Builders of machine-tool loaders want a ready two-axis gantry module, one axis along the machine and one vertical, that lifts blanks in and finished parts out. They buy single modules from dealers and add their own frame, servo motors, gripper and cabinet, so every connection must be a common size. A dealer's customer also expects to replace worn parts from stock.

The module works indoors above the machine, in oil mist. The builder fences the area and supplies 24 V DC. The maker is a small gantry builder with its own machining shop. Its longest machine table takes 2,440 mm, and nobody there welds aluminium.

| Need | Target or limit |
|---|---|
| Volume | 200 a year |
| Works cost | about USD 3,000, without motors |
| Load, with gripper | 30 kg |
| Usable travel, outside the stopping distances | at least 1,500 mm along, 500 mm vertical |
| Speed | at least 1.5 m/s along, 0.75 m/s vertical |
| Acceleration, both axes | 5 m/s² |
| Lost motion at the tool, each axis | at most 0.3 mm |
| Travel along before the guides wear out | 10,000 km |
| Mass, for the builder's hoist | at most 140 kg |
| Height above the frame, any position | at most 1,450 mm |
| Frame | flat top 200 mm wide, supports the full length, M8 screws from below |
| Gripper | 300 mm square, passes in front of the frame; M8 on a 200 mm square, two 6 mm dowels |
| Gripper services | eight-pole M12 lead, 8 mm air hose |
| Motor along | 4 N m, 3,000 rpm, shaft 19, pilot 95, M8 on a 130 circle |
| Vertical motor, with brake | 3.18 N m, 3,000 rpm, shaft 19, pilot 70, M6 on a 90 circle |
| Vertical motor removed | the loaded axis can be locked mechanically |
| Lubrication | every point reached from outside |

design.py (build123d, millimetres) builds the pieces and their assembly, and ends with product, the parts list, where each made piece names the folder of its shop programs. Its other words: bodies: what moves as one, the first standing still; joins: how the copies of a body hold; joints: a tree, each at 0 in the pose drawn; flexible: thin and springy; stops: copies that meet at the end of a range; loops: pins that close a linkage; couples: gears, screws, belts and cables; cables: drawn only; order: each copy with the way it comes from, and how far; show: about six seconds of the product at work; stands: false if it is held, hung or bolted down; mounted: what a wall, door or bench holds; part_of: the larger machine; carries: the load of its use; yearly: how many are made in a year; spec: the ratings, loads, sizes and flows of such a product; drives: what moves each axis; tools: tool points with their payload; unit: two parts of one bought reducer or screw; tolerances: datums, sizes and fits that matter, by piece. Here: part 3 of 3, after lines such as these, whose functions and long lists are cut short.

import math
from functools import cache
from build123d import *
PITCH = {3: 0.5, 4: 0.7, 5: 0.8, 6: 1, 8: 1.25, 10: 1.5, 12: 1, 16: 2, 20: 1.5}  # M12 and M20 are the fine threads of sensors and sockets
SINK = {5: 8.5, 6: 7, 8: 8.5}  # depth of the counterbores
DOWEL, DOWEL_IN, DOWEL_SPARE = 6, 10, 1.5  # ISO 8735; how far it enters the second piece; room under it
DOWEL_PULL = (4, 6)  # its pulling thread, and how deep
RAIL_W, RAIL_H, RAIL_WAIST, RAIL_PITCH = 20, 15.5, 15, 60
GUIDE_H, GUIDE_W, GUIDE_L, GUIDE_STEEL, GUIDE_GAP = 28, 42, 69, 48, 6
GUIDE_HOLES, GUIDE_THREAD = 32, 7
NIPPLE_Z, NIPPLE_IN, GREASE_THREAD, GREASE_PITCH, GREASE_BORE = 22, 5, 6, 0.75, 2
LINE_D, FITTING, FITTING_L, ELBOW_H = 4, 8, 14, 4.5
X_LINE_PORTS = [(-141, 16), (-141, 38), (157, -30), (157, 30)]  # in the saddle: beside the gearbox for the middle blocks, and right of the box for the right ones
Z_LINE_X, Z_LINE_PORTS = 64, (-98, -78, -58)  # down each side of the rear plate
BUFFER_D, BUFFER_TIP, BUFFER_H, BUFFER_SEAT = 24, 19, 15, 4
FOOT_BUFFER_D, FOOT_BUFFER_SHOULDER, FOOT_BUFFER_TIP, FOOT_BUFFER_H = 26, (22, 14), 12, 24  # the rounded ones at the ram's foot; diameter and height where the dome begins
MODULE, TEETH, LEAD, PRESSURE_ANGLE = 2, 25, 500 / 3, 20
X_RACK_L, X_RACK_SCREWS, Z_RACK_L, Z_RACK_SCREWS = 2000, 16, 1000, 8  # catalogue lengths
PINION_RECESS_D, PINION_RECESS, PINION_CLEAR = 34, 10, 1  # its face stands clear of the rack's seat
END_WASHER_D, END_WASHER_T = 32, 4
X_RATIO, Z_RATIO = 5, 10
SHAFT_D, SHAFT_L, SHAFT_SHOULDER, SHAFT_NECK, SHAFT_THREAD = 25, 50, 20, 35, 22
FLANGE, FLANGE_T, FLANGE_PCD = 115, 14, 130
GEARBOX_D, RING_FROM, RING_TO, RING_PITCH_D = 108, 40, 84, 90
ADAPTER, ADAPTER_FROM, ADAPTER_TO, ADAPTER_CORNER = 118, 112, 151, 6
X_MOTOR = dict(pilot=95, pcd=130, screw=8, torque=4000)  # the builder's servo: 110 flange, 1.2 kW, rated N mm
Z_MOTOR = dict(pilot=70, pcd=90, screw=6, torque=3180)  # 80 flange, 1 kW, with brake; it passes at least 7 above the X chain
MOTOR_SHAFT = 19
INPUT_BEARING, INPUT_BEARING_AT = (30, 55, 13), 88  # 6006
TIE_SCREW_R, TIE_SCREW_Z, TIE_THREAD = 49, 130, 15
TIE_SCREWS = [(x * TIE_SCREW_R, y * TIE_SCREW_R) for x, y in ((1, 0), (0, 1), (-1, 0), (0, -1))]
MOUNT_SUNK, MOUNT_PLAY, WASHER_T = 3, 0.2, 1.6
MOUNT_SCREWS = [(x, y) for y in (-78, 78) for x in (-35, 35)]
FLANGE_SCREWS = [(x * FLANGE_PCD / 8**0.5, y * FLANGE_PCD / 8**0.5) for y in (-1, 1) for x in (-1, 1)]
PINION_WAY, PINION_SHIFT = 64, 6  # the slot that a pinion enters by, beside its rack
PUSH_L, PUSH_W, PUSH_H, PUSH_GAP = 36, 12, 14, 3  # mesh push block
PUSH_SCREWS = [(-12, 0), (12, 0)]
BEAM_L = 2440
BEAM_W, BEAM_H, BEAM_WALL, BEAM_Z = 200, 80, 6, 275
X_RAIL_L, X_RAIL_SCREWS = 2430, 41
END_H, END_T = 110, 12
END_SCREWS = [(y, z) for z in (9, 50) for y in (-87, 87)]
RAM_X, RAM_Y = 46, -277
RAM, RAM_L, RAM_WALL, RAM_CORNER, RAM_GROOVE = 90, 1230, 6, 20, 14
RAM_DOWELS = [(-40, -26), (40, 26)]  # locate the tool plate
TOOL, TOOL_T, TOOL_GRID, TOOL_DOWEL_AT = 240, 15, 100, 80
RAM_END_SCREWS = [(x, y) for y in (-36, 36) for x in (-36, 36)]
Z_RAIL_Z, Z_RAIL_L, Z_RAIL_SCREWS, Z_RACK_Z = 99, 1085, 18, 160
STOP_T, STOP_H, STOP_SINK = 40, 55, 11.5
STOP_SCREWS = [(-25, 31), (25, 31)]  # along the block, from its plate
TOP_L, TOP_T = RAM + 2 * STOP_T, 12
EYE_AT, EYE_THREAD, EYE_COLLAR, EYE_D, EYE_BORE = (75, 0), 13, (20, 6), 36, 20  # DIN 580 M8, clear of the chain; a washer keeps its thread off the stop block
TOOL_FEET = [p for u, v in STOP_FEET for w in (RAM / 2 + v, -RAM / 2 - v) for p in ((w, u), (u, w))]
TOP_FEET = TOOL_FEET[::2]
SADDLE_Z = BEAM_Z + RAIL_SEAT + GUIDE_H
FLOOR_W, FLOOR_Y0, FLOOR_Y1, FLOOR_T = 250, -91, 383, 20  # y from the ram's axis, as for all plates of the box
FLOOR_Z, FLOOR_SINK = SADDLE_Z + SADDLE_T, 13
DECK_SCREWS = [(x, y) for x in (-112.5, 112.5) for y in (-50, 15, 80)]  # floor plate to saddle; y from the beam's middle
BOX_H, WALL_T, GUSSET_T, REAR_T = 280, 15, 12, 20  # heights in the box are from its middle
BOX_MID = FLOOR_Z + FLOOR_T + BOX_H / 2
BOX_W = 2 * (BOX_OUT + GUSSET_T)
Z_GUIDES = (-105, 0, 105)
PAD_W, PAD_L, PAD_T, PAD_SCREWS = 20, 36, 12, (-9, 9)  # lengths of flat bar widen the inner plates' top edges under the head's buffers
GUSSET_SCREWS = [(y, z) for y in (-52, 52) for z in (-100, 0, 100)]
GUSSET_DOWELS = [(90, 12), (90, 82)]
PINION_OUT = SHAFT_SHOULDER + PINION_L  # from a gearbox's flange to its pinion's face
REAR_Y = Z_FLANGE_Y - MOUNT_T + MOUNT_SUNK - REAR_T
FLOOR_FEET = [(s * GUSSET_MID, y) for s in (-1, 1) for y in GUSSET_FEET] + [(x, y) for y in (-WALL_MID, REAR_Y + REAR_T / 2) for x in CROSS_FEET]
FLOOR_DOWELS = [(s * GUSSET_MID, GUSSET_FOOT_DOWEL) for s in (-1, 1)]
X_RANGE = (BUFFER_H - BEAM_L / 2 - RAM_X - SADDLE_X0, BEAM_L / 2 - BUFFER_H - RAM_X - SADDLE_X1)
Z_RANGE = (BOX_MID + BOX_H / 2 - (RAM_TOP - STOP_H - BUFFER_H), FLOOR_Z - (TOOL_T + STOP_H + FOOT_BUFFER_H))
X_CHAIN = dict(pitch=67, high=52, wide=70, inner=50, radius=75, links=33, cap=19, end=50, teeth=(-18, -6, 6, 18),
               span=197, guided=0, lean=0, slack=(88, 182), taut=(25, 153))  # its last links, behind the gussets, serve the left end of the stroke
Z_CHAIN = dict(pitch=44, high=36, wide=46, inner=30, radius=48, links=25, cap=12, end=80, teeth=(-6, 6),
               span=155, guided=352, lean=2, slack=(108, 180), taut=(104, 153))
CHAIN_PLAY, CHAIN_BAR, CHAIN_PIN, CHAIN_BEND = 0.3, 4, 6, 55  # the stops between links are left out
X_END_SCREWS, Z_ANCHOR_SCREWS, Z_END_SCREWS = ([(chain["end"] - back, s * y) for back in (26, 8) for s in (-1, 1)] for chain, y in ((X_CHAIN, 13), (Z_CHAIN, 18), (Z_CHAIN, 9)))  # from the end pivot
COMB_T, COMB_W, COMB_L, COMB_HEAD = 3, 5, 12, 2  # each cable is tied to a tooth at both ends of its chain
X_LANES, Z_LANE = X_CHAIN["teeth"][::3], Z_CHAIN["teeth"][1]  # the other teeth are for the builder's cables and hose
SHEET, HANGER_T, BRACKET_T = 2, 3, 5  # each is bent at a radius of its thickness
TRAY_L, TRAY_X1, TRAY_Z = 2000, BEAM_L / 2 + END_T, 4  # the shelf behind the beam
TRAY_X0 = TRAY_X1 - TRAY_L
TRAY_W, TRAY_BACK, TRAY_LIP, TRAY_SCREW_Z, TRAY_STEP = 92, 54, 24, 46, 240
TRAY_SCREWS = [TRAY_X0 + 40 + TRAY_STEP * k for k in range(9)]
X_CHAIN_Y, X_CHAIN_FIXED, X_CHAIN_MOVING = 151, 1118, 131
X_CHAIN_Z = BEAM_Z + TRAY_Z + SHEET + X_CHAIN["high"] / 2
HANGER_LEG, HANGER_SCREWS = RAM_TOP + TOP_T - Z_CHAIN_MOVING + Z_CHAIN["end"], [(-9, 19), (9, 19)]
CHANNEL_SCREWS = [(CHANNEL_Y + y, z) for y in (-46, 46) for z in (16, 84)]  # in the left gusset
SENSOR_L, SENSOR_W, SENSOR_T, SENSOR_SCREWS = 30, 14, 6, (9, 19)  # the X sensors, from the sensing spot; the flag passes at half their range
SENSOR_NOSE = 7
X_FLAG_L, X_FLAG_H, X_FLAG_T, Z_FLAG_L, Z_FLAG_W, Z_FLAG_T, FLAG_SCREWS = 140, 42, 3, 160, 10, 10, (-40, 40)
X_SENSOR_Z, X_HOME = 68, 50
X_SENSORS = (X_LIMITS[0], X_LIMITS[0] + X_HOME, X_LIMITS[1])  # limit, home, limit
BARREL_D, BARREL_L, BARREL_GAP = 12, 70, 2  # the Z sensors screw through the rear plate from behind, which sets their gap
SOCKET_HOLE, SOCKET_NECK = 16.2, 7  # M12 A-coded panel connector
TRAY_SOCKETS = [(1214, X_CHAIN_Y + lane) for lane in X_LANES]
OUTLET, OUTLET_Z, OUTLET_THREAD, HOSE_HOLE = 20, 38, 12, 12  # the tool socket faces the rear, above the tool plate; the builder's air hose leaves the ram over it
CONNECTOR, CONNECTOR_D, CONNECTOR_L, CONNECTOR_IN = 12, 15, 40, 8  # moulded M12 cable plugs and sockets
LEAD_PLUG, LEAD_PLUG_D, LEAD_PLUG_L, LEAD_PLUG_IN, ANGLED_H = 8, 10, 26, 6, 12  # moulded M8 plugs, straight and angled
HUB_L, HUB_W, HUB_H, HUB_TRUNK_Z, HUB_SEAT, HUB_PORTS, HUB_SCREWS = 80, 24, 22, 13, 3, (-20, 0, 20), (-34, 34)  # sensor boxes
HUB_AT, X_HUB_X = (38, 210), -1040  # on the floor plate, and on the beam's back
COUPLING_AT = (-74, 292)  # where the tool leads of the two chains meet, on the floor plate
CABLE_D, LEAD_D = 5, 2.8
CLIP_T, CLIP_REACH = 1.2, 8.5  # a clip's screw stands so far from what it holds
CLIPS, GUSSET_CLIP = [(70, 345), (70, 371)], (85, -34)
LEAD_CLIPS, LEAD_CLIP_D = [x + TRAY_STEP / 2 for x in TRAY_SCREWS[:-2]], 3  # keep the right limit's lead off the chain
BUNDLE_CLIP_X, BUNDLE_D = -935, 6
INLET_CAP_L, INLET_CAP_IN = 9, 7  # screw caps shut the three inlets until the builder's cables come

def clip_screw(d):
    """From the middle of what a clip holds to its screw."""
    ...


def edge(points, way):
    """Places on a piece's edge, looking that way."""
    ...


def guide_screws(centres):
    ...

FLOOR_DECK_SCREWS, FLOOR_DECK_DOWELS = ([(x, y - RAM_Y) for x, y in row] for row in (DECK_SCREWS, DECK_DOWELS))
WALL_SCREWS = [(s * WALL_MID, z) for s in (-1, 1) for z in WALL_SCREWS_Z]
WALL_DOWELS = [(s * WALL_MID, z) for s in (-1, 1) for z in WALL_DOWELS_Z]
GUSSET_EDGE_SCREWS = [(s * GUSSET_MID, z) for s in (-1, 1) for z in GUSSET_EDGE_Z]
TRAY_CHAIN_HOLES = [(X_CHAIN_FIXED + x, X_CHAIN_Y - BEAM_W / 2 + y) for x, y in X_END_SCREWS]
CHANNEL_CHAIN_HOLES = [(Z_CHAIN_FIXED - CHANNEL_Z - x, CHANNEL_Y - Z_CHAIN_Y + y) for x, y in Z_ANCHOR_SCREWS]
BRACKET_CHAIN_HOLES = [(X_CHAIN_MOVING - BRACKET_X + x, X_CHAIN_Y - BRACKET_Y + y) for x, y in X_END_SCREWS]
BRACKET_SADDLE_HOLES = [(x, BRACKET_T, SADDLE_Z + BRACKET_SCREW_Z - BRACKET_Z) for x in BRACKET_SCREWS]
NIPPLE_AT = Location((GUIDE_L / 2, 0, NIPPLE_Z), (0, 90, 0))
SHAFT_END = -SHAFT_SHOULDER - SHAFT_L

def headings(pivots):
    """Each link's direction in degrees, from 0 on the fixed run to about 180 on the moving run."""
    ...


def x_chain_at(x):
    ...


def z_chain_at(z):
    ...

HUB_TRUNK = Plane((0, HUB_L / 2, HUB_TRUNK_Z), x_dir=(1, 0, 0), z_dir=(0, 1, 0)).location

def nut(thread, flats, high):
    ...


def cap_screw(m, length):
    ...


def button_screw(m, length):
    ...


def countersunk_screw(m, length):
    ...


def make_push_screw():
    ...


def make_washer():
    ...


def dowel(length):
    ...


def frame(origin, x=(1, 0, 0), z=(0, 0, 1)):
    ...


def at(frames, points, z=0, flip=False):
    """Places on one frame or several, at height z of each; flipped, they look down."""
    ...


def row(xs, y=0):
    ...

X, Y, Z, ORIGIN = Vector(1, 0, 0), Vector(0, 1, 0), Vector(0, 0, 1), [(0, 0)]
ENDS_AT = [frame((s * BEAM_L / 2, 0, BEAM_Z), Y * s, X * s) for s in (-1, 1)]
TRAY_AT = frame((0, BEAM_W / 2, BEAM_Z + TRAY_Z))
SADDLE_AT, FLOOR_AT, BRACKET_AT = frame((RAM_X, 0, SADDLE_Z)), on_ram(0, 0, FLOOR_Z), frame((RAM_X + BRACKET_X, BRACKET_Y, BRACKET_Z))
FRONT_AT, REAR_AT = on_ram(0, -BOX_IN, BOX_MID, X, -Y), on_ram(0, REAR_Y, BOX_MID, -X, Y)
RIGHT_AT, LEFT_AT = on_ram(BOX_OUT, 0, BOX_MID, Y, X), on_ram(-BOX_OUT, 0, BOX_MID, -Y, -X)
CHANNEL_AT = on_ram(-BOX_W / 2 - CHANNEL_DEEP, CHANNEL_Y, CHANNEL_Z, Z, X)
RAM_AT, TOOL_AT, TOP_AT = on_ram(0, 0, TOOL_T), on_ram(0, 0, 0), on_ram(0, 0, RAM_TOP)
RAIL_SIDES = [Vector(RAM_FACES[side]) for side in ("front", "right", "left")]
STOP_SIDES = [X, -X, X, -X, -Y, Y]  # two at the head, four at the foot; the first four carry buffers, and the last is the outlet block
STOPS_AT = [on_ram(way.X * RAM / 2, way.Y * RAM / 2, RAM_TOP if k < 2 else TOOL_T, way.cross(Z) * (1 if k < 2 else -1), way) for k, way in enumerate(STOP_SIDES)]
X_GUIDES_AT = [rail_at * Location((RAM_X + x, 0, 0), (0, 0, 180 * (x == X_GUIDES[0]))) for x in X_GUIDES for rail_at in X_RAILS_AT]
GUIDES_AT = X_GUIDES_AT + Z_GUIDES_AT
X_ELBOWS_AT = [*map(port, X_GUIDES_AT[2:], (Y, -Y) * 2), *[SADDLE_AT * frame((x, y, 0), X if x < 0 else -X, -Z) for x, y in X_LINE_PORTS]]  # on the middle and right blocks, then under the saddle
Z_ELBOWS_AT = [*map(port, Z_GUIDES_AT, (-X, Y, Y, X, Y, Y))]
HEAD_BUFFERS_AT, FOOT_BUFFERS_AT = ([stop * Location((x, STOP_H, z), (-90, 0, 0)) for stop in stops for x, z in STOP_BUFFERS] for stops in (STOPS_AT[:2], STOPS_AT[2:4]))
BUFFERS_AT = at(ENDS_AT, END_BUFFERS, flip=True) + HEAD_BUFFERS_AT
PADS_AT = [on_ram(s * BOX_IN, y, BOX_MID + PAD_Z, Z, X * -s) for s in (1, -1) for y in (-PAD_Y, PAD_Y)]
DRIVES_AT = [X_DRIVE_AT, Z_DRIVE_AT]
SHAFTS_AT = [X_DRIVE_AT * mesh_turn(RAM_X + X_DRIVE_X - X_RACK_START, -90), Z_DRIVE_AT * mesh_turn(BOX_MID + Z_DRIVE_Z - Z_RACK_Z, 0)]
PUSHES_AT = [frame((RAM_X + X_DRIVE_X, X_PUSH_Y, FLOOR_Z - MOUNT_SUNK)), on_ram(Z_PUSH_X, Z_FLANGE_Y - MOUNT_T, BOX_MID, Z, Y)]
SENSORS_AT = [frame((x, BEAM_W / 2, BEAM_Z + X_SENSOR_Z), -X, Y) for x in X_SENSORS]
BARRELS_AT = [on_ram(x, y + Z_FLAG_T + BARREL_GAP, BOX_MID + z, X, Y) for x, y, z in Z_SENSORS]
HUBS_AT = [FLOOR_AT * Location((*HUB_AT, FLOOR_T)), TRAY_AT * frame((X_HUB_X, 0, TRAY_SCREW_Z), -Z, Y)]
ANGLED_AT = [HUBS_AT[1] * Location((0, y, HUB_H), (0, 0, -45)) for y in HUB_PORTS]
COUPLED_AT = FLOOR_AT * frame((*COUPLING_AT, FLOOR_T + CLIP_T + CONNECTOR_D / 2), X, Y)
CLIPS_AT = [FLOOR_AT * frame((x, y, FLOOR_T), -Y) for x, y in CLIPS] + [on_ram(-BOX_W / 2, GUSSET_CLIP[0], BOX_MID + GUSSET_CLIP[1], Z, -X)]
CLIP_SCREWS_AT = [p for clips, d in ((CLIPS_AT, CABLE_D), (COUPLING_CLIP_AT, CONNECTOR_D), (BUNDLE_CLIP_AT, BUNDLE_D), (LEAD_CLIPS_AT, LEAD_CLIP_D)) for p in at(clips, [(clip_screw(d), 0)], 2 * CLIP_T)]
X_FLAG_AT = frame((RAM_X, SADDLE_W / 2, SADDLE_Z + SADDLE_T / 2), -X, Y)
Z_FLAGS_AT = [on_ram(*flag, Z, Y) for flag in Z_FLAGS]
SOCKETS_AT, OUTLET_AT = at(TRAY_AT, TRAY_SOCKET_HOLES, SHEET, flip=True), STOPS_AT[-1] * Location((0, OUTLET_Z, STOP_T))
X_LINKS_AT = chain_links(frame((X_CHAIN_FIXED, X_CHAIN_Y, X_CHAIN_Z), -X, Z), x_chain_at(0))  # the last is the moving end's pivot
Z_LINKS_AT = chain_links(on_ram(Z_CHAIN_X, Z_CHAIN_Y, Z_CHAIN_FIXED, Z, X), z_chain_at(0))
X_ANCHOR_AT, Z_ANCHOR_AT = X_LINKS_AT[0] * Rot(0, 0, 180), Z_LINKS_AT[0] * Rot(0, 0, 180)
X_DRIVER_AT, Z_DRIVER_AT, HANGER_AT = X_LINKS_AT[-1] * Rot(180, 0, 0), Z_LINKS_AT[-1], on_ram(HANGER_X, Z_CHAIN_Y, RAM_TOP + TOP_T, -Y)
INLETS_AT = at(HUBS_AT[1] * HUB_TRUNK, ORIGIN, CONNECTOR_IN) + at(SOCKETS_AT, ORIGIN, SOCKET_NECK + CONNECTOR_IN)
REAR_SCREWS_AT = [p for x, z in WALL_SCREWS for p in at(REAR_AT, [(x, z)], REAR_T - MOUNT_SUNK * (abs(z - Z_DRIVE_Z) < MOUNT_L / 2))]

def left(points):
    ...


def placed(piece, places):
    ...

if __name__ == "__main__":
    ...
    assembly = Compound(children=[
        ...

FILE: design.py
        *placed(cap_screw(6, 20), at(ENDS_AT, END_SCREWS, END_T - SINK[6]) + at(TOP_AT, RAM_END_SCREWS, TOP_T - SINK[6]) + at(TOOL_AT, RAM_END_SCREWS, SINK[6], flip=True)),  # End screw
        *placed(cap_screw(5, 12), at(BUFFERS_AT + FOOT_BUFFERS_AT, ORIGIN, BUFFER_SEAT)),  # Buffer screw
        *placed(cap_screw(5, 16), at(PADS_AT, row(PAD_SCREWS), SINK[5] - WALL_T, flip=True)),  # Pad screw
        *placed(cap_screw(8, 20), at(FRONT_AT, WALL_SCREWS, WALL_T - SINK[8]) + at(TOOL_AT, TOOL_FEET, SINK[8], flip=True)),  # Plate screw
        *placed(cap_screw(5, 16), at(FRONT_AT, GUSSET_EDGE_SCREWS, WALL_T - SINK[5])),  # Edge screw
        *placed(cap_screw(8, 35), REAR_SCREWS_AT),  # Rear screw
        *placed(cap_screw(8, 16), at(RIGHT_AT, GUSSET_SCREWS, GUSSET_T - SINK[8]) + at(LEFT_AT, left(GUSSET_SCREWS), GUSSET_T - SINK[8]) + at(TOP_AT, TOP_FEET, TOP_T - SINK[8])),  # Short screw
        *placed(cap_screw(6, 20), at(FLOOR_AT, FLOOR_FEET, FLOOR_SINK, flip=True)),  # Floor screw
        *placed(cap_screw(8, 25), at(FLOOR_AT, FLOOR_DECK_SCREWS, FLOOR_T - SINK[8])),  # Deck screw
        *placed(dowel(20), at(FRONT_AT, WALL_DOWELS, -DOWEL_IN) + at(RIGHT_AT, GUSSET_DOWELS, -DOWEL_IN) + at(LEFT_AT, left(GUSSET_DOWELS), -DOWEL_IN) + at(FLOOR_AT, FLOOR_DOWELS, FLOOR_T + DOWEL_IN, flip=True) + at(FLOOR_AT, FLOOR_DECK_DOWELS, -DOWEL_IN) + at(RAM_AT, RAM_DOWELS, DOWEL_IN, flip=True)),  # Dowel
        *placed(cap_screw(8, 40), at(STOPS_AT, STOP_SCREWS, STOP_T - STOP_SINK)),  # Stop screw
        *placed(cap_screw(8, 25), at(DRIVES_AT, FLANGE_SCREWS, FLANGE_T)),  # Flange screw
        *placed(cap_screw(5, 30), at(DRIVES_AT, TIE_SCREWS, TIE_SCREW_Z)),  # Adapter screw
        *placed(make_washer(), at(DRIVES_AT, MOUNT_SCREWS) + at(TOP_AT, [EYE_AT], TOP_T)),  # Washer
        *placed(cap_screw(8, 25), at(DRIVES_AT, MOUNT_SCREWS, WASHER_T)),  # Mount screw
        *placed(button_screw(10, 20), at(SHAFTS_AT, ORIGIN, PINION_RECESS - END_WASHER_T - PINION_OUT, flip=True)),  # Shaft screw
        *placed(cap_screw(5, 25), at(PUSHES_AT, PUSH_SCREWS, PUSH_H)),  # Push block screw
        *placed(make_push_screw(), [p * Location((0, 20 - PUSH_W / 2 - PUSH_GAP, PUSH_H / 2), (-90, 0, 0)) for p in PUSHES_AT]),  # Push screw
        *placed(nut(6, 10, 3), [p * Location((0, PUSH_W / 2, PUSH_H / 2), (-90, 0, 0)) for p in PUSHES_AT]),  # Lock nut
        *placed(button_screw(5, 10), at(TRAY_AT * frame((0, SHEET, TRAY_SCREW_Z), X, Y), row(TRAY_SCREWS)) + at(LEFT_AT, left(CHANNEL_SCREWS), GUSSET_T + SHEET) + at(HANGER_AT, HANGER_SCREWS, HANGER_T)),  # Sheet screw
        *placed(countersunk_screw(5, 16), [BRACKET_AT * hole for hole in edge(BRACKET_SADDLE_HOLES, Y)]),  # Bracket screw
        *placed(button_screw(4, 8), at(TRAY_AT, TRAY_CHAIN_HOLES, flip=True) + at(CHANNEL_AT, CHANNEL_CHAIN_HOLES, flip=True) + at(BRACKET_AT, BRACKET_CHAIN_HOLES, BRACKET_T + CHAIN_BAR) + at(Z_DRIVER_AT, Z_END_SCREWS, CHAIN_BAR - Z_CHAIN["high"] / 2)),  # Chain screw
        *placed(button_screw(4, 8), at(X_FLAG_AT, row(FLAG_SCREWS), X_FLAG_T)),  # Flag screw

        *placed(button_screw(4, 10), at(HUBS_AT, [(0, y) for y in HUB_SCREWS], HUB_SEAT) + CLIP_SCREWS_AT),  # Small screw
        *placed(countersunk_screw(3, 10), at(SENSORS_AT, row(SENSOR_SCREWS), SENSOR_T)),  # Sensor screw
        *placed(countersunk_screw(3, 16), at(Z_FLAGS_AT, row(FLAG_SCREWS), Z_FLAG_T)),  # Z flag screw
    ])


# ---- The product

def copies(piece, first=1, last=None):
    return [f"{piece}-{k}" for k in range(first, (last or first) + 1)]


def put(names, way, travel=60):
    return {"put": names, "from": [round(v, 6) for v in way], "travel": travel}


def point(place, *p):
    return [round(v, 4) for v in (place * Location(p)).position]


def towards(place, *d):
    return [round(b - a, 3) for a, b in zip(point(place, 0, 0, 0), point(place, *d))]


def guides(first, last):
    return copies("Guide block", first, last) + copies("Guide caps", first, last)


def gearbox(axis, parts):
    return [f"{axis} gearbox {part}-1" for part in parts]


GEARBOX_CASE, GEARBOX_OUTPUT = ("housing", "ring", "cover", "races", "seal"), ("carrier", "planets")
X_SCREWS, X_BLOCKS = 2 * X_RAIL_SCREWS, len(X_GUIDES_AT)


class Chain:
    """A drag chain between two bodies. Every link that ever leaves the fixed run is a body on a hinge. Pivot k lies before link k; the two runs meet at one of them."""

    def __init__(self, axis, sizes, links, laid, shortest, fixed, moving, meet):
        self.axis, self.sizes, self.links, self.laid, self.fixed, self.moving = axis, sizes, links, laid, fixed, moving
        self.count, self.meet = sizes["links"], meet
        self.free = range(next(k for k, turn in enumerate(headings(laid(shortest)), 1) if turn > sizes["lean"] + 1e-6), self.count + 1)
        self.drawn = self.bends(0)

    def bends(self, travel):
        turns = [0, *headings(self.laid(travel)), 180]
        return {k: turns[k] - turns[k - 1] for k in [*self.free, self.count + 1] if k != self.meet}

    def body(self, k):
        return self.moving if k > self.count else f"{self.axis} link {k}" if k in self.free else self.fixed

    def caps(self, k):
        return copies(f"{self.axis} chain cap", 2 * k - 1, 2 * k)

    def parts(self, k):
        return (copies(f"{self.axis} chain link", k) if k <= self.count else [f"{self.axis} chain end-1"]) + self.caps(k)

    def bodies(self):
        return {self.body(k): self.parts(k) for k in self.free}

    def lying(self):
        return [f"{self.axis} chain anchor-1"] + [name for k in range(1, self.free[0]) for name in self.parts(k)]

    def pivot(self, k):
        return {"at": point(self.links[k - 1], 0, 0, 0), "axis": towards(self.links[0], 0, 1 if k > self.meet else -1, 0)}

    def joints(self):
        most = 2 * math.degrees(math.asin(self.sizes["pitch"] / 2 / self.sizes["radius"])) + 1
        sag = self.sizes["slack"][1] - 180  # the moving end's pivot alone lets its link hang back
        return [{"name": f"{self.axis} pivot {k}", "type": "hinge", "limp": True, "on": self.body(on), "moves": self.body(moves), **self.pivot(k),
                 "range": [round(-bend - sag * (k > self.count), 5), round(most - bend, 5)]}
                for k, bend in self.drawn.items() for on, moves in [(k, k - 1) if k > self.meet else (k - 1, k)]]

    def loop(self):
        return {"between": [self.body(self.meet - 1), self.body(self.meet)], **self.pivot(self.meet)}

    def rolled(self, travel):
        return {f"{self.axis} pivot {k}": round(bend - self.drawn[k], 5) for k, bend in self.bends(travel).items()}

    def cable(self, lane):
        return [[self.body(k), point(link, self.sizes["pitch"] / 2, lane, 0), towards(link, 1, 0, 0)] for k, link in enumerate(self.links[:-1], 1)]

    def steps(self):
        """Link after link, each pinned from both sides; the last three steps are those of the moving end."""
        return [step for k, link in enumerate(self.links, 1) for step in (
            put(self.parts(k)[:1], towards(link, 1, 0, 0), 70), put(self.caps(k)[:1], towards(link, 0, -1, 0), 13), put(self.caps(k)[1:], towards(link, 0, 1, 0), 13))]


x_chain = Chain("X", X_CHAIN, X_LINKS_AT, x_chain_at, X_RANGE[1], "beam", "carriage", meet=19)
z_chain = Chain("Z", Z_CHAIN, Z_LINKS_AT, z_chain_at, Z_RANGE[0], "carriage", "ram", meet=Z_CHAIN["links"] + 1)


def drive_steps(n, axis):
    """Gearbox, plate and pinion are put together on the bench."""
    drive, shaft, first = DRIVES_AT[n - 1], SHAFTS_AT[n - 1], 4 * n - 3
    out, back = towards(drive, 0, 0, -1), towards(drive, 0, 0, 1)
    return [
        put(gearbox(axis, GEARBOX_CASE + GEARBOX_OUTPUT + ("sun",)), back),
        put(copies("Gearbox plate", n), out, 90),
        put(copies("Flange screw", first, first + 3), back, 140),
        put(gearbox(axis, ("adapter", "plug")), back),
        put(copies("Adapter screw", first, first + 3), back),
        put(copies("Key", n), towards(shaft, 1, 0, 0), 20),
        put(copies("Pinion", n), out, 70),
        put(copies("End washer", n), out, 20),
        put(copies("Shaft screw", n), out, 35),
    ]


def mesh_steps(n, axis, aside):
    """A drive enters beside its rack, is shifted into mesh, set by its push screw and locked."""
    back, behind, first = towards(DRIVES_AT[n - 1], 0, 0, 1), towards(PUSHES_AT[n - 1], 0, 1, 0), 4 * n - 3
    return [
        {"group": f"{axis} drive", "steps": drive_steps(n, axis)},
        {"put": [f"@{axis} drive"], "path": [list(aside * PINION_SHIFT), list(Vector(back) * 280)]},
        put(copies("Washer", first, first + 3), back, 160),
        put(copies("Mount screw", first, first + 3), back, 190),
        {"group": f"{axis} pusher", "steps": [put(copies("Push block", n), back), put(copies("Push screw", n), behind, 25), put(copies("Lock nut", n), behind, 15)]},
        put([f"@{axis} pusher"], back, 250),
        put(copies("Push block screw", 2 * n - 1, 2 * n), back, 250),
    ]


def stop_steps(k):
    return [put(copies("Stop block", k) if k < len(STOP_SIDES) else ["Outlet block-1"], STOP_SIDES[k - 1]), put(copies("Stop screw", 2 * k - 1, 2 * k), STOP_SIDES[k - 1])]


def wall_screws(side):
    """The guide screws of one side of the ram: 0 front, 1 right, 2 left."""
    return [name for level in range(len(Z_GUIDES)) for k in [X_BLOCKS + 3 * level + side] for name in copies("Guide screw", 4 * k + 1, 4 * k + 4)]


def side_steps(n, out):
    """An inner plate gets its pads on the bench, flush with its top edge, and goes onto its blocks and shims."""
    pads = [put(copies("Inner plate", n), out), put(copies("Buffer pad", 2 * n - 1, 2 * n), -out), put(copies("Pad screw", 4 * n - 3, 4 * n), out)]
    return [put(copies("Block shim", 3 * n - 2, 3 * n), out), {"group": f"side wall {n}", "steps": pads}, put([f"@side wall {n}"], out), put(wall_screws(n), out)]


X_GUIDE_STEPS = [
    put(guides(3, 4), X, 1400), put(copies("Line elbow", 1, 2), X, 15),
    put(guides(5, 6), X, 1200), put(copies("Line elbow", 3, 4), X, 15),
    put(guides(1, 2) + copies("Grease nipple", 1, 2), -X, 1100),
]
# Rails and racks are clamped to their shoulders while their screws are tightened.
# A dowel's blind hole is drilled and reamed at its step, through the piece that is already set and screwed down.
BEAM_STEPS = [
    put(["Beam-1"], Z),
    put(copies("X nut strip", 1, 2), -X, BEAM_L + 20),
    put(copies("X rail", 1, 2), Z),
    put(copies("Rail screw", 1, X_SCREWS), Z),
    *X_GUIDE_STEPS,
    put(["X rack-1"], Z),
    put(copies("Rack screw", 1, X_RACK_SCREWS), Z, 80),
    put(copies("Rack dowel", 1, 2), Z, 80),
    *[step for n, way in ((1, -X), (2, X)) for step in (
        put(copies("End plate", n), way), put(copies("End screw", 4 * n - 3, 4 * n), way),
        put(copies("Buffer", 2 * n - 1, 2 * n), Z), put(copies("Buffer screw", 2 * n - 1, 2 * n), -way, 30))],
    put(copies("Sensor", 1, 3), Y), put(copies("Sensor screw", 1, 6), Y),
]
SADDLE_STEPS = [
    {"group": "saddle", "steps": [put(["Saddle-1"], Z), put(copies("Line elbow", 5, 8), -Z, 15), put(copies("Line nipple", 1, 4), Z, 15)]},
    put(["@saddle"], Z), put(copies("Guide screw", 1, 4 * X_BLOCKS), Z), put(["X flag-1"], Y), put(copies("Flag screw", 1, 2), Y),
]
RAM_STEPS = [
    put(["Ram-1"], Z),
    put(copies("Z nut strip", 1, 3), Z, RAM_L),
    *[step for k, way in enumerate(RAIL_SIDES) for step in (
        put(copies("Z rail", k + 1), way), put(copies("Rail screw", X_SCREWS + k * Z_RAIL_SCREWS + 1, X_SCREWS + (k + 1) * Z_RAIL_SCREWS), way))],
    put(["Z rack-1"], Y), put(copies("Rack screw", X_RACK_SCREWS + 1, X_RACK_SCREWS + Z_RACK_SCREWS), Y), put(copies("Rack dowel", 3, 4), Y),
    put(copies("Z flag", 1, 2), Y), put(copies("Z flag screw", 1, 4), Y),
]
BOX_STEPS = [
    put(guides(7, 9), Z, 900), put(copies("Line elbow", 9, 11), Z, 15),
    put(guides(10, 12), Z, 900), put(copies("Line elbow", 12, 14), -Z, 15),
    put(guides(13, 15) + copies("Top nipple", 1, 3), Z, 900),
    *side_steps(1, X), *side_steps(2, -X),
    put(["Front plate-1"], -Y), put(wall_screws(0) + copies("Plate screw", 1, 8), -Y), put(copies("Dowel", 1, 4), -Y),
    {"group": "rear wall", "steps": [put(["Rear plate-1"], Y), put(copies("Line fitting", 1, 6), -Y, 15), put(copies("Line nipple", 5, 10), Y, 15)]},
    put(["@rear wall"], Y), put(copies("Rear screw", 1, 8), Y),
    put(["Right gusset-1"], X), put(copies("Short screw", 1, 6), X),
    put(["Left gusset-1"], -X), put(copies("Short screw", 7, 12), -X),
    put(copies("Edge screw", 1, 8), -Y), put(copies("Dowel", 5, 6), X), put(copies("Dowel", 7, 8), -X),
    put(["Floor plate-1"], -Z, 420), put(copies("Floor screw", 1, len(FLOOR_FEET)), -Z), put(copies("Dowel", 9, 10), -Z),
]
RAM_END_STEPS = [
    *[step for k in range(1, len(STOP_SIDES) + 1) for step in stop_steps(k)],
    put(copies("Buffer", 5, 8), -Z, 30), put(copies("Buffer screw", 5, 8), -Z, 30),
    put(copies("Foot buffer", 1, 4), Z, 30), put(copies("Buffer screw", 9, 12), Z, 40),
    put(["Tool socket-1"], Y),
    put(["Tool plate-1"], -Z), put(copies("End screw", 13, 16) + copies("Plate screw", 9, 16), -Z), put(copies("Dowel", 13, 14), -Z),
    put(["Top plate-1"], Z), put(copies("End screw", 9, 12) + copies("Short screw", 13, 16), Z),
    put(["Washer-9"], Z), put(["Lifting eye-1"], Z),
]
HANGER_STEPS = [put(["Chain hanger-1"], Z), put(["Z chain end-1"], -X), put(copies("Chain screw", 13, 16), -X), {"put": ["Cable tie-6"], "in_place": "tied"}]
CHANNEL_FIXING, HANGER_FIXING = (copies("Sheet screw", len(TRAY_SCREWS) + first, len(TRAY_SCREWS) + last) for first, last in ((1, 4), (5, 6)))
WIRING_STEPS = [
    put(copies("Barrel sensor", 1, 3), Y, 70), put(copies("Sensor nut", 1, 3), Y, 20),
    put(["Sensor box-1"] + copies("Cable clip", 1, 2), Z, 300), put(copies("Small screw", 1, 2) + copies("Small screw", 5, 6), Z, 300),
    put(copies("Sensor plug", 1, 3), Z, 300), put(["Cable socket-1"], Y, 150),
    put(["Cable clip-3"], -X), put(["Small screw-7"], -X),
    {"group": "coupling", "steps": [put(["Cable socket-2"], Y), put(["Coupling clip-1"], Y), put(["Cable plug-1"], -Y)]},
    put(["@coupling"], Z, 300), put(["Small screw-8"], Z, 300),
]
BEAM_WIRING_STEPS = [
    put(["Sensor box-2", "Bundle clip-1"] + copies("Lead clip", 1, len(LEAD_CLIPS)), Y, 120),
    put(copies("Small screw", 3, 4) + copies("Small screw", 9, 9 + len(LEAD_CLIPS)), Y, 120), put(copies("Angled plug", 1, 3), Y),
    put(copies("Socket", 1, 2), Z), put(copies("Socket nut", 1, 2), -Z),
    *[put(copies("Inlet cap", k), towards(inlet, 0, 0, 1), 20) for k, inlet in enumerate(INLETS_AT, 1)],
]
ORDER = [
    *BEAM_STEPS, *SADDLE_STEPS,
    {"group": "Z unit", "steps": RAM_STEPS + BOX_STEPS + RAM_END_STEPS + WIRING_STEPS},
    put(["@Z unit"], Z, 420), put(copies("Deck screw", 1, len(DECK_SCREWS)), Z, 320), put(copies("Dowel", 11, 12), Z, 320),
    *mesh_steps(1, "X", Y), *mesh_steps(2, "Z", X),
    put(["Chain tray-1"], Y, 120), put(copies("Sheet screw", 1, len(TRAY_SCREWS)), Y, 120), *BEAM_WIRING_STEPS,
    put(["Chain bracket-1"], Y), put(copies("Bracket screw", 1, 2), Y),
    {"group": "X chain", "steps": [put(["X chain anchor-1"], Z), *x_chain.steps()]},
    {"put": ["@X chain"], "path": [[0, 0, 35], [0, 150, 0]]},
    put(copies("Chain screw", 1, 4), -Z), put(copies("Chain screw", 9, 12), Z),
    {"group": "Z chain", "steps": [
        put(["Z chain anchor-1"], Z), *z_chain.steps()[:-3], put(["Chain channel-1"], -X, 80), put(copies("Chain screw", 5, 8), -X),
        {"group": "hanger", "steps": HANGER_STEPS}, put(["@hanger"], -Z, 70), *z_chain.steps()[-2:]]},
    {"put": ["@Z chain"], "path": [[0, 0, 160], [-150, 0, 0]]},
    put(CHANNEL_FIXING, -X, 90), put(HANGER_FIXING, Z),
    {"put": copies("Cable tie", 1, 5), "in_place": "tied"},
]


def named(steps):
    return [name for step in steps for name in (named(step["steps"]) if "group" in step else step["put"]) if name[0] != "@"]


def pinion_body(n, axis):
    return gearbox(axis, GEARBOX_OUTPUT) + [f"{piece}-{n}" for piece in ("Key", "Pinion", "End washer", "Shaft screw")]


BODIES = {
    "beam": [name for name in named(BEAM_STEPS + BEAM_WIRING_STEPS) if name not in named(X_GUIDE_STEPS)] + x_chain.lying() + ["Chain tray-1"] + copies("Sheet screw", 1, len(TRAY_SCREWS))
    + copies("Chain screw", 1, 4) + copies("Cable tie", 1, 2),
    "ram": named(RAM_STEPS + RAM_END_STEPS + HANGER_STEPS) + HANGER_FIXING + z_chain.caps(z_chain.count + 1),
    "X pinion": pinion_body(1, "X"), "X input": gearbox("X", ["sun"]),
    "Z pinion": pinion_body(2, "Z"), "Z input": gearbox("Z", ["sun"]),
    **x_chain.bodies(), **z_chain.bodies(),
}
BODIES["carriage"] = [name for name in named(ORDER) if not any(name in body for body in BODIES.values())]


def run(axis, chain, start, end, speed):
    count = math.ceil(abs(end - start) / (chain.sizes["pitch"] / 2))
    times = [math.acos(1 - 2 * k / count) / 2 * abs(end - start) / speed for k in range(count + 1)]
    return [{"move": {axis: to, **chain.rolled(to)}, "seconds": round(times[k] - times[k - 1], 3), "steady": True} for k in range(1, count + 1) for to in [round(start + (end - start) * k / count, 1)]]


X_SPEED, Z_SPEED = (3000 / 60 / ratio * LEAD for ratio in (X_RATIO, Z_RATIO))  # mm a second, with motors of 3000 rpm
CLEAR, PICK_X, PICK_Z, PLACE_X, PLACE_Z = 200, -820, -350, 830, -150
SHOW = (run("Z", z_chain, 0, CLEAR, Z_SPEED) + run("X", x_chain, 0, PICK_X, X_SPEED) + run("Z", z_chain, CLEAR, PICK_Z, Z_SPEED) + run("Z", z_chain, PICK_Z, CLEAR, Z_SPEED)
        + run("X", x_chain, PICK_X, PLACE_X, X_SPEED) + run("Z", z_chain, CLEAR, PLACE_Z, Z_SPEED) + run("Z", z_chain, PLACE_Z, 0, Z_SPEED) + run("X", x_chain, PLACE_X, 0, X_SPEED))


def way(body, origin, points):
    """Points of a cable, each with its direction, measured from an origin."""
    return [[body, [o + v for o, v in zip(origin, p)], list(d)] for p, d in points]


def mouth(body, place, p, d):
    """A cable's point and direction, given on a piece."""
    return [[body, point(place, *p), towards(place, *d)]]


def in_box(points):
    return way("carriage", (RAM_X, RAM_Y, BOX_MID), points)


IN_CLIP, CABLE_BEND = CABLE_D / 2 + CLIP_T, 3 * CABLE_D


def from_tray(n):
    """From its inlet in the tray, through the X chain and both its ties, round the bracket and down to its clip on the floor plate."""
    (x, y), z, out, lane = TRAY_SOCKETS[n], X_CHAIN_Z + X_CHAIN["span"], X_CHAIN_MOVING + X_CHAIN["end"] + COMB_L, RAM_Y + CLIPS[n][1]
    half_bend = CABLE_BEND * (1 - math.sqrt(0.5))
    return (mouth("beam", SOCKETS_AT[n], (0, 0, -11), (0, 0, -1))
            + way("beam", (0, y, X_CHAIN_Z), [((x - half_bend, 0, -half_bend), (-1, 0, 1))] + [((u, 0, 0), (-1, 0, 0)) for u in (x - CABLE_BEND, X_CHAIN_FIXED + X_CHAIN["end"], X_CHAIN_FIXED)]) + x_chain.cable(-X_LANES[n])
            + way("carriage", (RAM_X, 0, 0), [
                ((X_CHAIN_MOVING + X_CHAIN["pitch"] / 2, y, z), (1, 0, 0)), ((out, y, z), (1, 0, 0)), ((out + 28, y - 24, z - 20), (0, -1, -0.8)), ((out + 22, lane + 4, z - 72), (-0.5, -0.3, -1)),
                ((FLOOR_W / 2 - 15, lane, FLOOR_Z + FLOOR_T + IN_CLIP), (-1, 0, 0))])
            + mouth("carriage", CLIPS_AT[n], (0, 0, IN_CLIP), (0, -1, 0)))


def x_sensor_lead(k):
    """From its sensor to the left, through the clips that lie on its way, and from below to its plug on the beam's sensor box."""
    x, turn, off, line = X_SENSORS[k] + SENSOR_NOSE - SENSOR_L, math.tau * k / 3, (BUNDLE_D - LEAD_D) / 2, TRAY_Z + TRAY_SCREW_Z
    start = [((x, SENSOR_T / 2, X_SENSOR_Z), (-1, 0, 0)), ((x - 14, 4.5, X_SENSOR_Z - 9), (-1, 0, -1.5))]
    clipped = [((u, SHEET + CLIP_T + LEAD_CLIP_D / 2, line - clip_screw(LEAD_CLIP_D)), (-1, 0, 0)) for u in [*reversed(LEAD_CLIPS), TRAY_X0] if u < x]
    bundled = [((BUNDLE_CLIP_X + u, CLIP_T + BUNDLE_D / 2 - off * math.sin(turn), line - clip_screw(BUNDLE_D) + off * math.cos(turn)), (-1, 0, 0)) for u in (8, -8)]
    hanging = [((X_HUB_X + HUB_L / 2 + 16, HUB_H + ANGLED_H, line - 25 - 5 * k), (-1, 0, 0))]
    return way("beam", (0, BEAM_W / 2, BEAM_Z), start + clipped + bundled + hanging) + mouth("beam", ANGLED_AT[k], (LEAD_PLUG_L, 0, ANGLED_H), (-1, 0, 0))


def z_sensor_lead(k):
    """From its sensor in an arch to its plug on the carriage's sensor box."""
    n = (2, 0, 1)[k]
    arch = (HUB_AT[0], HUB_AT[1] + HUB_PORTS[n] - 15, HUB_H + LEAD_PLUG_L + 14 + 6 * n - BOX_H / 2)
    return mouth("carriage", BARRELS_AT[k], (0, 0, BARREL_L), (0, 0, 1)) + in_box([(arch, (0, 1, 0))]) + mouth("carriage", HUBS_AT[0], (0, HUB_PORTS[n], HUB_H + LEAD_PLUG_L), (0, 0, -1))


SENSOR_TRUNK = (from_tray(0) + in_box([((HUB_AT[0], CLIPS[0][1] - 28, 10 - BOX_H / 2), (0, -1, 0.2))])
                + mouth("carriage", HUBS_AT[0] * HUB_TRUNK, (0, 0, CONNECTOR_L), (0, 0, -1)))
X_TOOL_LEAD = (from_tray(1) + in_box([((COUPLING_AT[0] + 35, CLIPS[1][1], IN_CLIP - BOX_H / 2), (-1, 0, 0))])
               + mouth("carriage", COUPLED_AT, (0, 0, CONNECTOR_L), (0, 0, -1)))
Z_TOOL_LEAD = (  # out through the left gusset's window, under the channel, through the Z chain and down the ram
    mouth("carriage", COUPLED_AT, (0, 0, -CONNECTOR_L), (0, 0, -1))
    + in_box([((-82, 224, -100), (0, -0.1, 1)), ((-82, 218, -58), (0, -0.2, 1)), ((-86, 186, -26), (-0.3, -1, 0)), ((-104, 130, -30), (0, -1, -0.1))])
    + in_box([((-BOX_W / 2 - IN_CLIP, GUSSET_CLIP[0] + u, GUSSET_CLIP[1]), (0, -1, 0)) for u in (8, -8)])
    + in_box([((-128, 32, -44), (-1, -1, 0))])
    + [p for u in (Z_CHAIN["end"] + COMB_L, 0) for p in mouth("carriage", Z_ANCHOR_AT, (u, Z_LANE, 0), (-1, 0, 0))] + z_chain.cable(-Z_LANE)
    + [p for u in (Z_CHAIN["pitch"] / 2, Z_CHAIN["end"] + COMB_L) for p in mouth("ram", Z_DRIVER_AT, (u, -Z_LANE, 0), (1, 0, 0))]
    + way("ram", (RAM_X, RAM_Y, TOOL_T + OUTLET_Z), [((0, 0, 30), (0, 0, -1)), ((0, 30, 0), (0, 1, 0))]) + mouth("ram", OUTLET_AT, (0, 0, -18), (0, 0, 1)))


def from_elbow(elbow, s=1):
    return mouth("carriage", elbow, (FITTING_L, 0, ELBOW_H), (s, 0, 0))


def z_grease_line(k):
    """From a lower or middle block to the rear plate; a front block's line passes between the side blocks."""
    (level, side), lane, gap = divmod(k, 3), RAM / 2 + NIPPLE_Z, sum(Z_GUIDES[:2]) / 2
    s = 1 if side == 1 or (side, level) == (0, 1) else -1
    corner = [((s * (lane - 20), -lane, gap), (s, 0, 0)), ((s * lane, 20 - lane, gap), (0, 1, 0)), ((s * lane, GUIDE_W / 2, gap), (0, 1, 0))] * (side == 0)
    past = [((s * lane, GUIDE_W / 2, Z_ELBOWS_AT[k].position.Z - BOX_MID + ELBOW_H * (1 - 2 * level)), (0, 1, 0))] * (side > 0)
    return from_elbow(Z_ELBOWS_AT[k]) + in_box(corner + past + [((s * Z_LINE_X, REAR_Y - FITTING_L, Z_LINE_PORTS[2 * level if side else 1]), (0, 1, 0))])


def x_grease_line(k):
    """From a middle or right block, under the saddle to its nipple."""
    turn = (X_ELBOWS_AT[k].position.X - 16, X_LINE_PORTS[k][1], SADDLE_Z - ELBOW_H)
    across = [((turn[0] + 16 + ELBOW_H, turn[1] - 20, turn[2]), (0, 1, 0))] * (k == 0)
    return from_elbow(X_ELBOWS_AT[k]) + way("carriage", (0, 0, 0), across + [(turn, (-1, 0, 0))] * (k < 2)) + from_elbow(X_ELBOWS_AT[k + len(X_LINE_PORTS)], -1)


GREASE_LINES = [x_grease_line(k) for k in range(len(X_LINE_PORTS))] + [z_grease_line(k) for k in range(len(Z_ELBOWS_AT))]


def made(material, finish, *names):
    return {name: {"folder": name.lower().replace(" ", "_"), "material": material, "finish": finish} for name in names}


def bought(unit, material, finish, grams, threads=()):
    return {"bought": unit, "material": material, "finish": finish, "grams": grams, **({"threads": list(threads)} if threads else {})}


def thread(m, start, end, male=False, pitch=None):
    return {"male": male, "d": m, "pitch": pitch or PITCH[m], "from": list(start), "to": list(end)}


def gearbox_pieces(axis, ratio, motor):
    unit = f"planetary gearbox 115 frame, {ratio}:1, taper roller output, long keyed shaft {SHAFT_D}, clamp hub {MOTOR_SHAFT}"
    adapter, half = f"motor adapter for the 115 frame, pilot {motor['pilot']}, with its plug", motor["pcd"] / 8**0.5
    motor_holes = [thread(motor["screw"], (x, y, ADAPTER_TO), (x, y, ADAPTER_FROM)) for y in (-half, half) for x in (-half, half)]
    tie_holes = [thread(5, (x, y, ADAPTER_FROM), (x, y, ADAPTER_FROM - TIE_THREAD)) for x, y in TIE_SCREWS]
    return {f"{axis} gearbox {part}": bought(*rest) for part, *rest in (
        ("housing", unit, "aluminium", "aluminium", 820), ("ring", unit, "steel", "blackened steel", 970), ("cover", unit, "aluminium", "aluminium", 460, tie_holes),
        ("races", unit, "bearing steel", "ground steel", 210), ("seal", unit, "rubber NBR", "black rubber", 20),
        ("carrier", unit, "steel", "ground steel", 1490, [thread(10, (0, 0, SHAFT_END), (0, 0, SHAFT_END + SHAFT_THREAD))]),
        ("planets", unit, "steel", "ground steel", 420), ("sun", unit, "steel", "bright steel", 360),
        ("adapter", adapter, "aluminium", "aluminium", 760, motor_holes), ("plug", adapter, "HDPE", "black plastic", 1))}


def chain_pieces(axis, chain, screws, grams):
    unit, r = f"drag chain {chain['inner']} wide inside, R{chain['radius']}, {chain['links']} links of {chain['pitch']}, opening cross bars", chain["high"] / 2
    inserts = [thread(4, (x, y, -r), (x, y, CHAIN_BAR + 2 - r)) for x, y in screws]
    return {f"{axis} chain {part}": bought(unit, "PA6-GF30", *rest) for part, *rest in (
        ("link", "black plastic", grams), ("cap", "yellow plastic", 1), ("anchor", "black plastic", grams, inserts), ("end", "black plastic", grams))}


RAIL_UNIT, SOCKET_UNIT = "profile rail and carriage 20, low, 10.3 kN, cut to length", "M12 panel connector, A-coded, 8 pins, moulded on its lead, with nut M16 x 1.5, 30 V 2 A"
GREASE_SHANK = [thread(GREASE_THREAD, (0, 0, 0), (0, 0, -NIPPLE_IN), True, GREASE_PITCH)]
HUB_THREADS = [thread(LEAD_PLUG, (0, y, HUB_H), (0, y, HUB_H - LEAD_PLUG_IN - 2), pitch=1) for y in HUB_PORTS] + [thread(CONNECTOR, point(HUB_TRUNK, 0, 0, 0), point(HUB_TRUNK, 0, 0, CONNECTOR_IN), True)]
SCREWS = {
    "Rail screw": "ISO4762 M5x16", "Edge screw": "ISO4762 M5x16", "Guide screw": "ISO4762 M5x12", "Buffer screw": "ISO4762 M5x12", "Pad screw": "ISO4762 M5x16", "Push block screw": "ISO4762 M5x25", "Adapter screw": "ISO4762 M5x30",
    "End screw": "ISO4762 M6x20", "Floor screw": "ISO4762 M6x20", "Rack screw": "ISO4762 M6x30", "Short screw": "ISO4762 M8x16", "Plate screw": "ISO4762 M8x20", "Deck screw": "ISO4762 M8x25",
    "Flange screw": "ISO4762 M8x25", "Mount screw": "ISO4762 M8x25", "Rear screw": "ISO4762 M8x35", "Stop screw": "ISO4762 M8x40", "Chain screw": "ISO7380 M4x8", "Flag screw": "ISO7380 M4x8",
    "Small screw": "ISO7380 M4x10", "Sheet screw": "ISO7380 M5x10", "Shaft screw": "ISO7380 M10x20", "Sensor screw": "ISO10642 M3x10", "Z flag screw": "ISO10642 M3x16", "Bracket screw": "ISO10642 M5x16",
    "Push screw": "ISO4026 M6x20", "Lock nut": "ISO4035 M6", "Washer": "ISO7089 M8",
}
DOWELLED = [f"Inner plate-{k}" for k in (2, 2, 1, 1, 1, 1, 2, 2)] + ["Left gusset-1", "Right gusset-1"] + ["Saddle-1"] * 2 + ["Ram-1"] * 2
REAMED_TOGETHER = [["Floor plate", "Saddle"], ["Tool plate", "Ram"], ["Front plate", "Inner plate"],
                   *[[gusset, plate] for gusset in ("Right gusset", "Left gusset") for plate in ("Inner plate", "Floor plate")]]
TIED = ["X chain anchor-1"] * 2 + ["X chain end-1"] * 2 + ["Z chain anchor-1", "Z chain end-1"]
BARREL_UNIT = "inductive proximity sensor M12 x 1 x 70, flush, 4 mm range, 24 V 10 mA PNP, with nut and M8 plug lead"
# At 5 m/s2 with the rated load, X moves 114 kg with the motors and Z lifts 59 kg; each has 60 N of drag.
# The motors' rated torques give 716 and 1140 N at the racks, and three times that for short moves.
PAYLOAD, X_THRUST, Z_THRUST = 30, 630, 940  # kg, N, N
TOOL_POINT = [RAM_X, RAM_Y, 0]

product = {
    "name": "XZ rack and pinion gantry module",
    "yearly": 200,
    "part_of": "machine loader, whose builder adds the frame, the two servo motors and the gripper",
    "pieces": {
        **made("aluminium 6063-T6", "aluminium", "Beam", "Ram"),
        **made("aluminium 6061-T6", "aluminium", "End plate", "Saddle", "Floor plate", "Front plate", "Inner plate", "Rear plate", "Right gusset", "Left gusset",
               "Stop block", "Outlet block", "Top plate", "Tool plate", "Gearbox plate", "Push block", "Buffer pad"),
        **made("mild steel S235", "bright steel", "X nut strip", "Z nut strip"),
        **made("steel C45", "blackened steel", "End washer"),
        **made("aluminium 5052-H32", "#dcd6cc paint", "Chain tray", "Chain channel"),
        **made("mild steel S235", "#dcd6cc paint", "Chain bracket"),
        **made("mild steel S235", "zinc steel", "X flag", "Z flag", "Chain hanger"),
        **made("stainless steel 304", "stainless steel", "Block shim"),
        **{name: bought(f"helical rack module 2, 24 x 24, right hand, hardened and ground, holes at 125, {length} long", "steel C45", finish, grams)
           for name, length, finish, grams in (("X rack", X_RACK_L, "ground steel", 8060), ("Z rack", Z_RACK_L, "blackened steel", 4030))},
        "Pinion": bought(f"helical pinion module 2, {TEETH} teeth, left hand, case-hardened and ground, bore {SHAFT_D} H7 with keyway", "case-hardening steel 16MnCr5", "ground steel", 545),
        "X rail": bought(RAIL_UNIT, "bearing steel", "ground steel", 5050),
        "Z rail": bought(RAIL_UNIT, "bearing steel", "ground steel", 2250),
        "Guide block": bought(RAIL_UNIT, "bearing steel", "ground steel", 220, [thread(5, (x, y, GUIDE_H), (x, y, GUIDE_H - GUIDE_THREAD)) for x, y in guide_screws(ORIGIN)]),
        "Guide caps": bought(RAIL_UNIT, "acetal (POM)", "#12261c plastic", 18, [thread(GREASE_THREAD, point(NIPPLE_AT, 0, 0, 0), point(NIPPLE_AT, 0, 0, -NIPPLE_IN - 2), pitch=GREASE_PITCH)]),
        **{name: bought(RAIL_UNIT, "steel", "zinc steel", grams, GREASE_SHANK) for name, grams in (("Grease nipple", 8), ("Top nipple", 3))},
        "Line nipple": bought("grease nipple M6 x 0.75, straight", "steel", "zinc steel", 3, GREASE_SHANK),
        "Line elbow": bought("swivel elbow M6 x 0.75 for 4 mm grease line", "brass, nickel plated", "nickel", 7, GREASE_SHANK),
        "Line fitting": bought("straight fitting M6 x 0.75 for 4 mm grease line", "brass, nickel plated", "nickel", 6, GREASE_SHANK),
        **gearbox_pieces("X", X_RATIO, X_MOTOR), **gearbox_pieces("Z", Z_RATIO, Z_MOTOR),
        **chain_pieces("X", X_CHAIN, X_END_SCREWS, 65), **chain_pieces("Z", Z_CHAIN, Z_ANCHOR_SCREWS, 24),
        "Buffer": bought("conical rubber buffer 24 x 15 with steel washer, screw hole M5", "rubber NBR", "black rubber", 7),
        "Foot buffer": bought(f"domed rubber buffer {FOOT_BUFFER_D} x {FOOT_BUFFER_H} with steel washer, screw hole M5", "rubber NBR", "black rubber", 10),
        "Key": bought("parallel key DIN6885 A 8 x 7 x 40, steel C45", "steel C45", "bright steel", 17),
        "Lifting eye": bought("lifting eye bolt DIN 580 M8, 140 kg", "steel", "zinc steel", 60, [thread(8, (0, 0, 0), (0, 0, -EYE_THREAD), True)]),
        "Sensor": bought("flat inductive proximity sensor, 3 mm range, 24 V 10 mA PNP, with lead", "PBT-GF30", "black plastic", 8),
        "Barrel sensor": bought(BARREL_UNIT, "brass, nickel plated", "nickel", 35, [thread(BARREL_D, (0, 0, 0.5), (0, 0, BARREL_L - 4), True)]),
        "Sensor nut": bought(BARREL_UNIT, "brass, nickel plated", "nickel", 4, [thread(BARREL_D, (0, 0, 0), (0, 0, 4))]),
        "Inlet cap": bought("protective cap for M12 plugs, IP67", "pa66", "black plastic", 1, [thread(CONNECTOR, (0, 0, -INLET_CAP_IN), (0, 0, 0))]),
        "Sensor box": bought("passive sensor box 3 x M8 to M12, 24 V 2 A, IP67", "PA6-GF30", "black plastic", 70, HUB_THREADS),
        **{name: bought(f"M8 cable plug, {form}, A-coded, 3 pins, moulded on its lead, 60 V 3 A", "pa66", "black plastic", 5, [thread(LEAD_PLUG, (0, 0, 0), (0, 0, -LEAD_PLUG_IN), True, 1)])
           for name, form in (("Sensor plug", "straight"), ("Angled plug", "angled"))},
        "Cable plug": bought("M12 cable plug, A-coded, 8 pins, moulded on its lead, 30 V 2 A", "pa66", "black plastic", 15, [thread(CONNECTOR, (0, 0, 0), (0, 0, -CONNECTOR_IN), True)]),
        "Cable socket": bought("M12 cable socket, A-coded, 8 pins, moulded on its lead, 30 V 2 A", "pa66", "black plastic", 15, [thread(CONNECTOR, (0, 0, 0), (0, 0, CONNECTOR_IN + 2))]),
        **{name: {**bought(f"nylon P-clip {d} mm, 10 wide, M4, black", "pa6", "black plastic", grams), "flexible": True}
           for name, d, grams in (("Cable clip", CABLE_D, 0.7), ("Lead clip", LEAD_CLIP_D, 0.5), ("Bundle clip", BUNDLE_D, 0.7), ("Coupling clip", CONNECTOR_D, 1.3))},
        "Cable tie": {**bought("cable tie 3.6 x 140, nylon, 180 N", "pa66", "black plastic", 0.3), "flexible": True},
        "Socket": bought(SOCKET_UNIT, "brass, nickel plated", "nickel", 20, [thread(16, (0, 0, 0), (0, 0, SOCKET_NECK), True, 1.5), thread(CONNECTOR, (0, 0, SOCKET_NECK), (0, 0, SOCKET_NECK + CONNECTOR_IN), True)]),
        "Socket nut": bought(SOCKET_UNIT, "brass, nickel plated", "nickel", 3, [thread(16, (0, 0, 0), (0, 0, 3), pitch=1.5)]),
        "Tool socket": bought("M12 panel socket, A-coded, 8 pins, front mount M20 x 1.5, moulded on its lead, 30 V 2 A", "brass, nickel plated", "nickel", 30, [thread(OUTLET, (0, 0, 0), (0, 0, -9), True)]),
        **{name: bought(f"pull dowel ISO 8735, 6 m6 x {length}, hardened and ground", "steel", "ground steel", grams, [thread(DOWEL_PULL[0], (0, 0, length), (0, 0, length - DOWEL_PULL[1]))])
           for name, length, grams in (("Dowel", 20, 3.7), ("Rack dowel", 30, 5.9))},
        **{name: {"bought": size, "finish": "blackened steel"} for name, size in SCREWS.items()},
    },
    "bodies": BODIES,
    "tolerances": {"together": REAMED_TOGETHER},
    # Each dowel has its pulling thread outward.
    "joins": [[f"Dowel-{k}", piece, "press"] for k, piece in enumerate(DOWELLED, 1)]
    + [[f"Rack dowel-{k}", piece, "press"] for k, piece in enumerate(["Beam-1"] * 2 + ["Ram-1"] * 2, 1)]
    + [[f"Cable tie-{k}", piece, "tie"] for k, piece in enumerate(TIED, 1)]
    + [["Coupling clip-1", "Cable socket-2", "clamp"]],

    "joints": [
        {"name": "X", "type": "slide", "on": "beam", "moves": "carriage", "at": point(GUIDES_AT[4], 0, 0, RAIL_H / 2), "axis": [1, 0, 0], "range": list(X_RANGE)},
        # Nothing listed here holds the ram: while its motor is off, it is pinned through the rear plate or run down to its buffers.
        # In service the motor's spring brake holds it, with 3.2 N m against the 1.5 N m of the rated load
        {"name": "Z", "type": "slide", "on": "carriage", "moves": "ram", "at": [RAM_X, RAM_Y, BOX_MID], "axis": [0, 0, 1], "range": list(Z_RANGE)},
        *[{"name": f"{axis} {part}", "type": "hinge", "on": "carriage", "moves": f"{axis} {part}", "at": point(drive, 0, 0, z), "axis": towards(drive, 0, 0, 1)}
          for axis, drive in zip("XZ", DRIVES_AT) for part, z in (("pinion", RING_FROM / 2), ("input", INPUT_BEARING_AT + INPUT_BEARING[2] / 2))],
        *x_chain.joints(), *z_chain.joints(),
    ],
    "loops": [x_chain.loop(), z_chain.loop()],
    "couples": [
        {"follows": "X pinion", "drive": "X", "ratio": -360 / LEAD, "between": ["Pinion-1", "X rack-1"]},
        {"follows": "Z pinion", "drive": "Z", "ratio": 360 / LEAD, "between": ["Pinion-2", "Z rack-1"]},
        *[{"follows": f"{axis} input", "drive": f"{axis} pinion", "ratio": ratio, "between": gearbox(axis, ("sun", "planets")), "unit": True} for axis, ratio in (("X", X_RATIO), ("Z", Z_RATIO))],
    ],
    "stops": [
        # The buffers stop a creeping axis (0.25 m/s); from full speed, it has come to rest within the overrun behind its limit switch, but X only while it has power.
        {"joint": "X", "at": X_RANGE[0], "between": ["Saddle-1", "Buffer-1"]}, {"joint": "X", "at": X_RANGE[1], "between": ["Saddle-1", "Buffer-3"]},
        {"joint": "Z", "at": Z_RANGE[0], "between": ["Buffer-5", "Inner plate-1"]}, {"joint": "Z", "at": Z_RANGE[1], "between": ["Foot buffer-1", "Floor plate-1"]},
    ],
    "drives": [],  # it is sold without motors: the gearboxes' clamp hubs are its inputs, and "work" rates them with the builder's
    "tools": [{"on": "Tool plate-1", "at": TOOL_POINT, "payload_kg": PAYLOAD}],
    # Supply: 24 V DC, 2 A at most, from the builder's cabinet, at three M12 inlets on the beam. Each sensor takes 10 mA and has a PNP output.
    # Sensor box-2: Sensor-1 to 3 (X limit, home, limit), each by its own lead and M8 plug, to the controller's inputs.
    # Socket-1: its lead runs through the X chain and plugs onto Sensor box-1, which takes Barrel sensor-1 to 3 (Z limit, home, limit) likewise.
    # Socket-2: 24 V, 0 V and six signals for the gripper. Its lead runs through the X chain to Cable socket-2 on the floor plate;
    #   from Cable plug-1 a second lead runs through the Z chain and the ram to Tool socket-1.
    # Every lead is bought finished: the chains open, and each hole on its way passes its plug. An 8 mm air hose can take the same way.
    # Motor, brake and encoder cables come with the builder's motors; the X chain has room for them. Drives, fuses and stop circuit are in the cabinet.
    # The builder also earths the beam and the carriage, and fences the workspace: racks and carriage are unguarded.
    "cables": [{"d": CABLE_D, "finish": "black rubber", "through": route} for route in (SENSOR_TRUNK, X_TOOL_LEAD, Z_TOOL_LEAD)]
    + [{"d": LEAD_D, "finish": "black rubber", "through": lead(k)} for lead in (x_sensor_lead, z_sensor_lead) for k in range(3)]
    + [{"d": LINE_D, "finish": "white plastic", "through": route} for route in GREASE_LINES],  # nylon grease lines
    "order": ORDER,
    "show": SHOW,
    "carries": [{"on": ["Tool plate-1"], "newtons": PAYLOAD * 10}],
    "stands": False,
    "mounted": ["Beam-1"],
    "spec": {
        "grams": 110000,
        "volts": 24,
        "mates": [[f"{axis} gearbox adapter-1", f"PCD {motor['pcd']}"] for axis, motor in (("X", X_MOTOR), ("Z", Z_MOTOR))],
        "work": [{"drive": f"{axis} input", "by": "motor", "out": axis, "travel": stroke[1] - stroke[0], "newtons": newtons, "rated": motor["torque"]}
                 for axis, stroke, newtons, motor in (("X", X_RANGE, X_THRUST, X_MOTOR), ("Z", Z_RANGE, Z_THRUST, Z_MOTOR))],
        "loads": [{"on": "Tool plate-1", "newtons": PAYLOAD * 15, "way": [0, 0, -1], "at": TOOL_POINT}],
    },
}
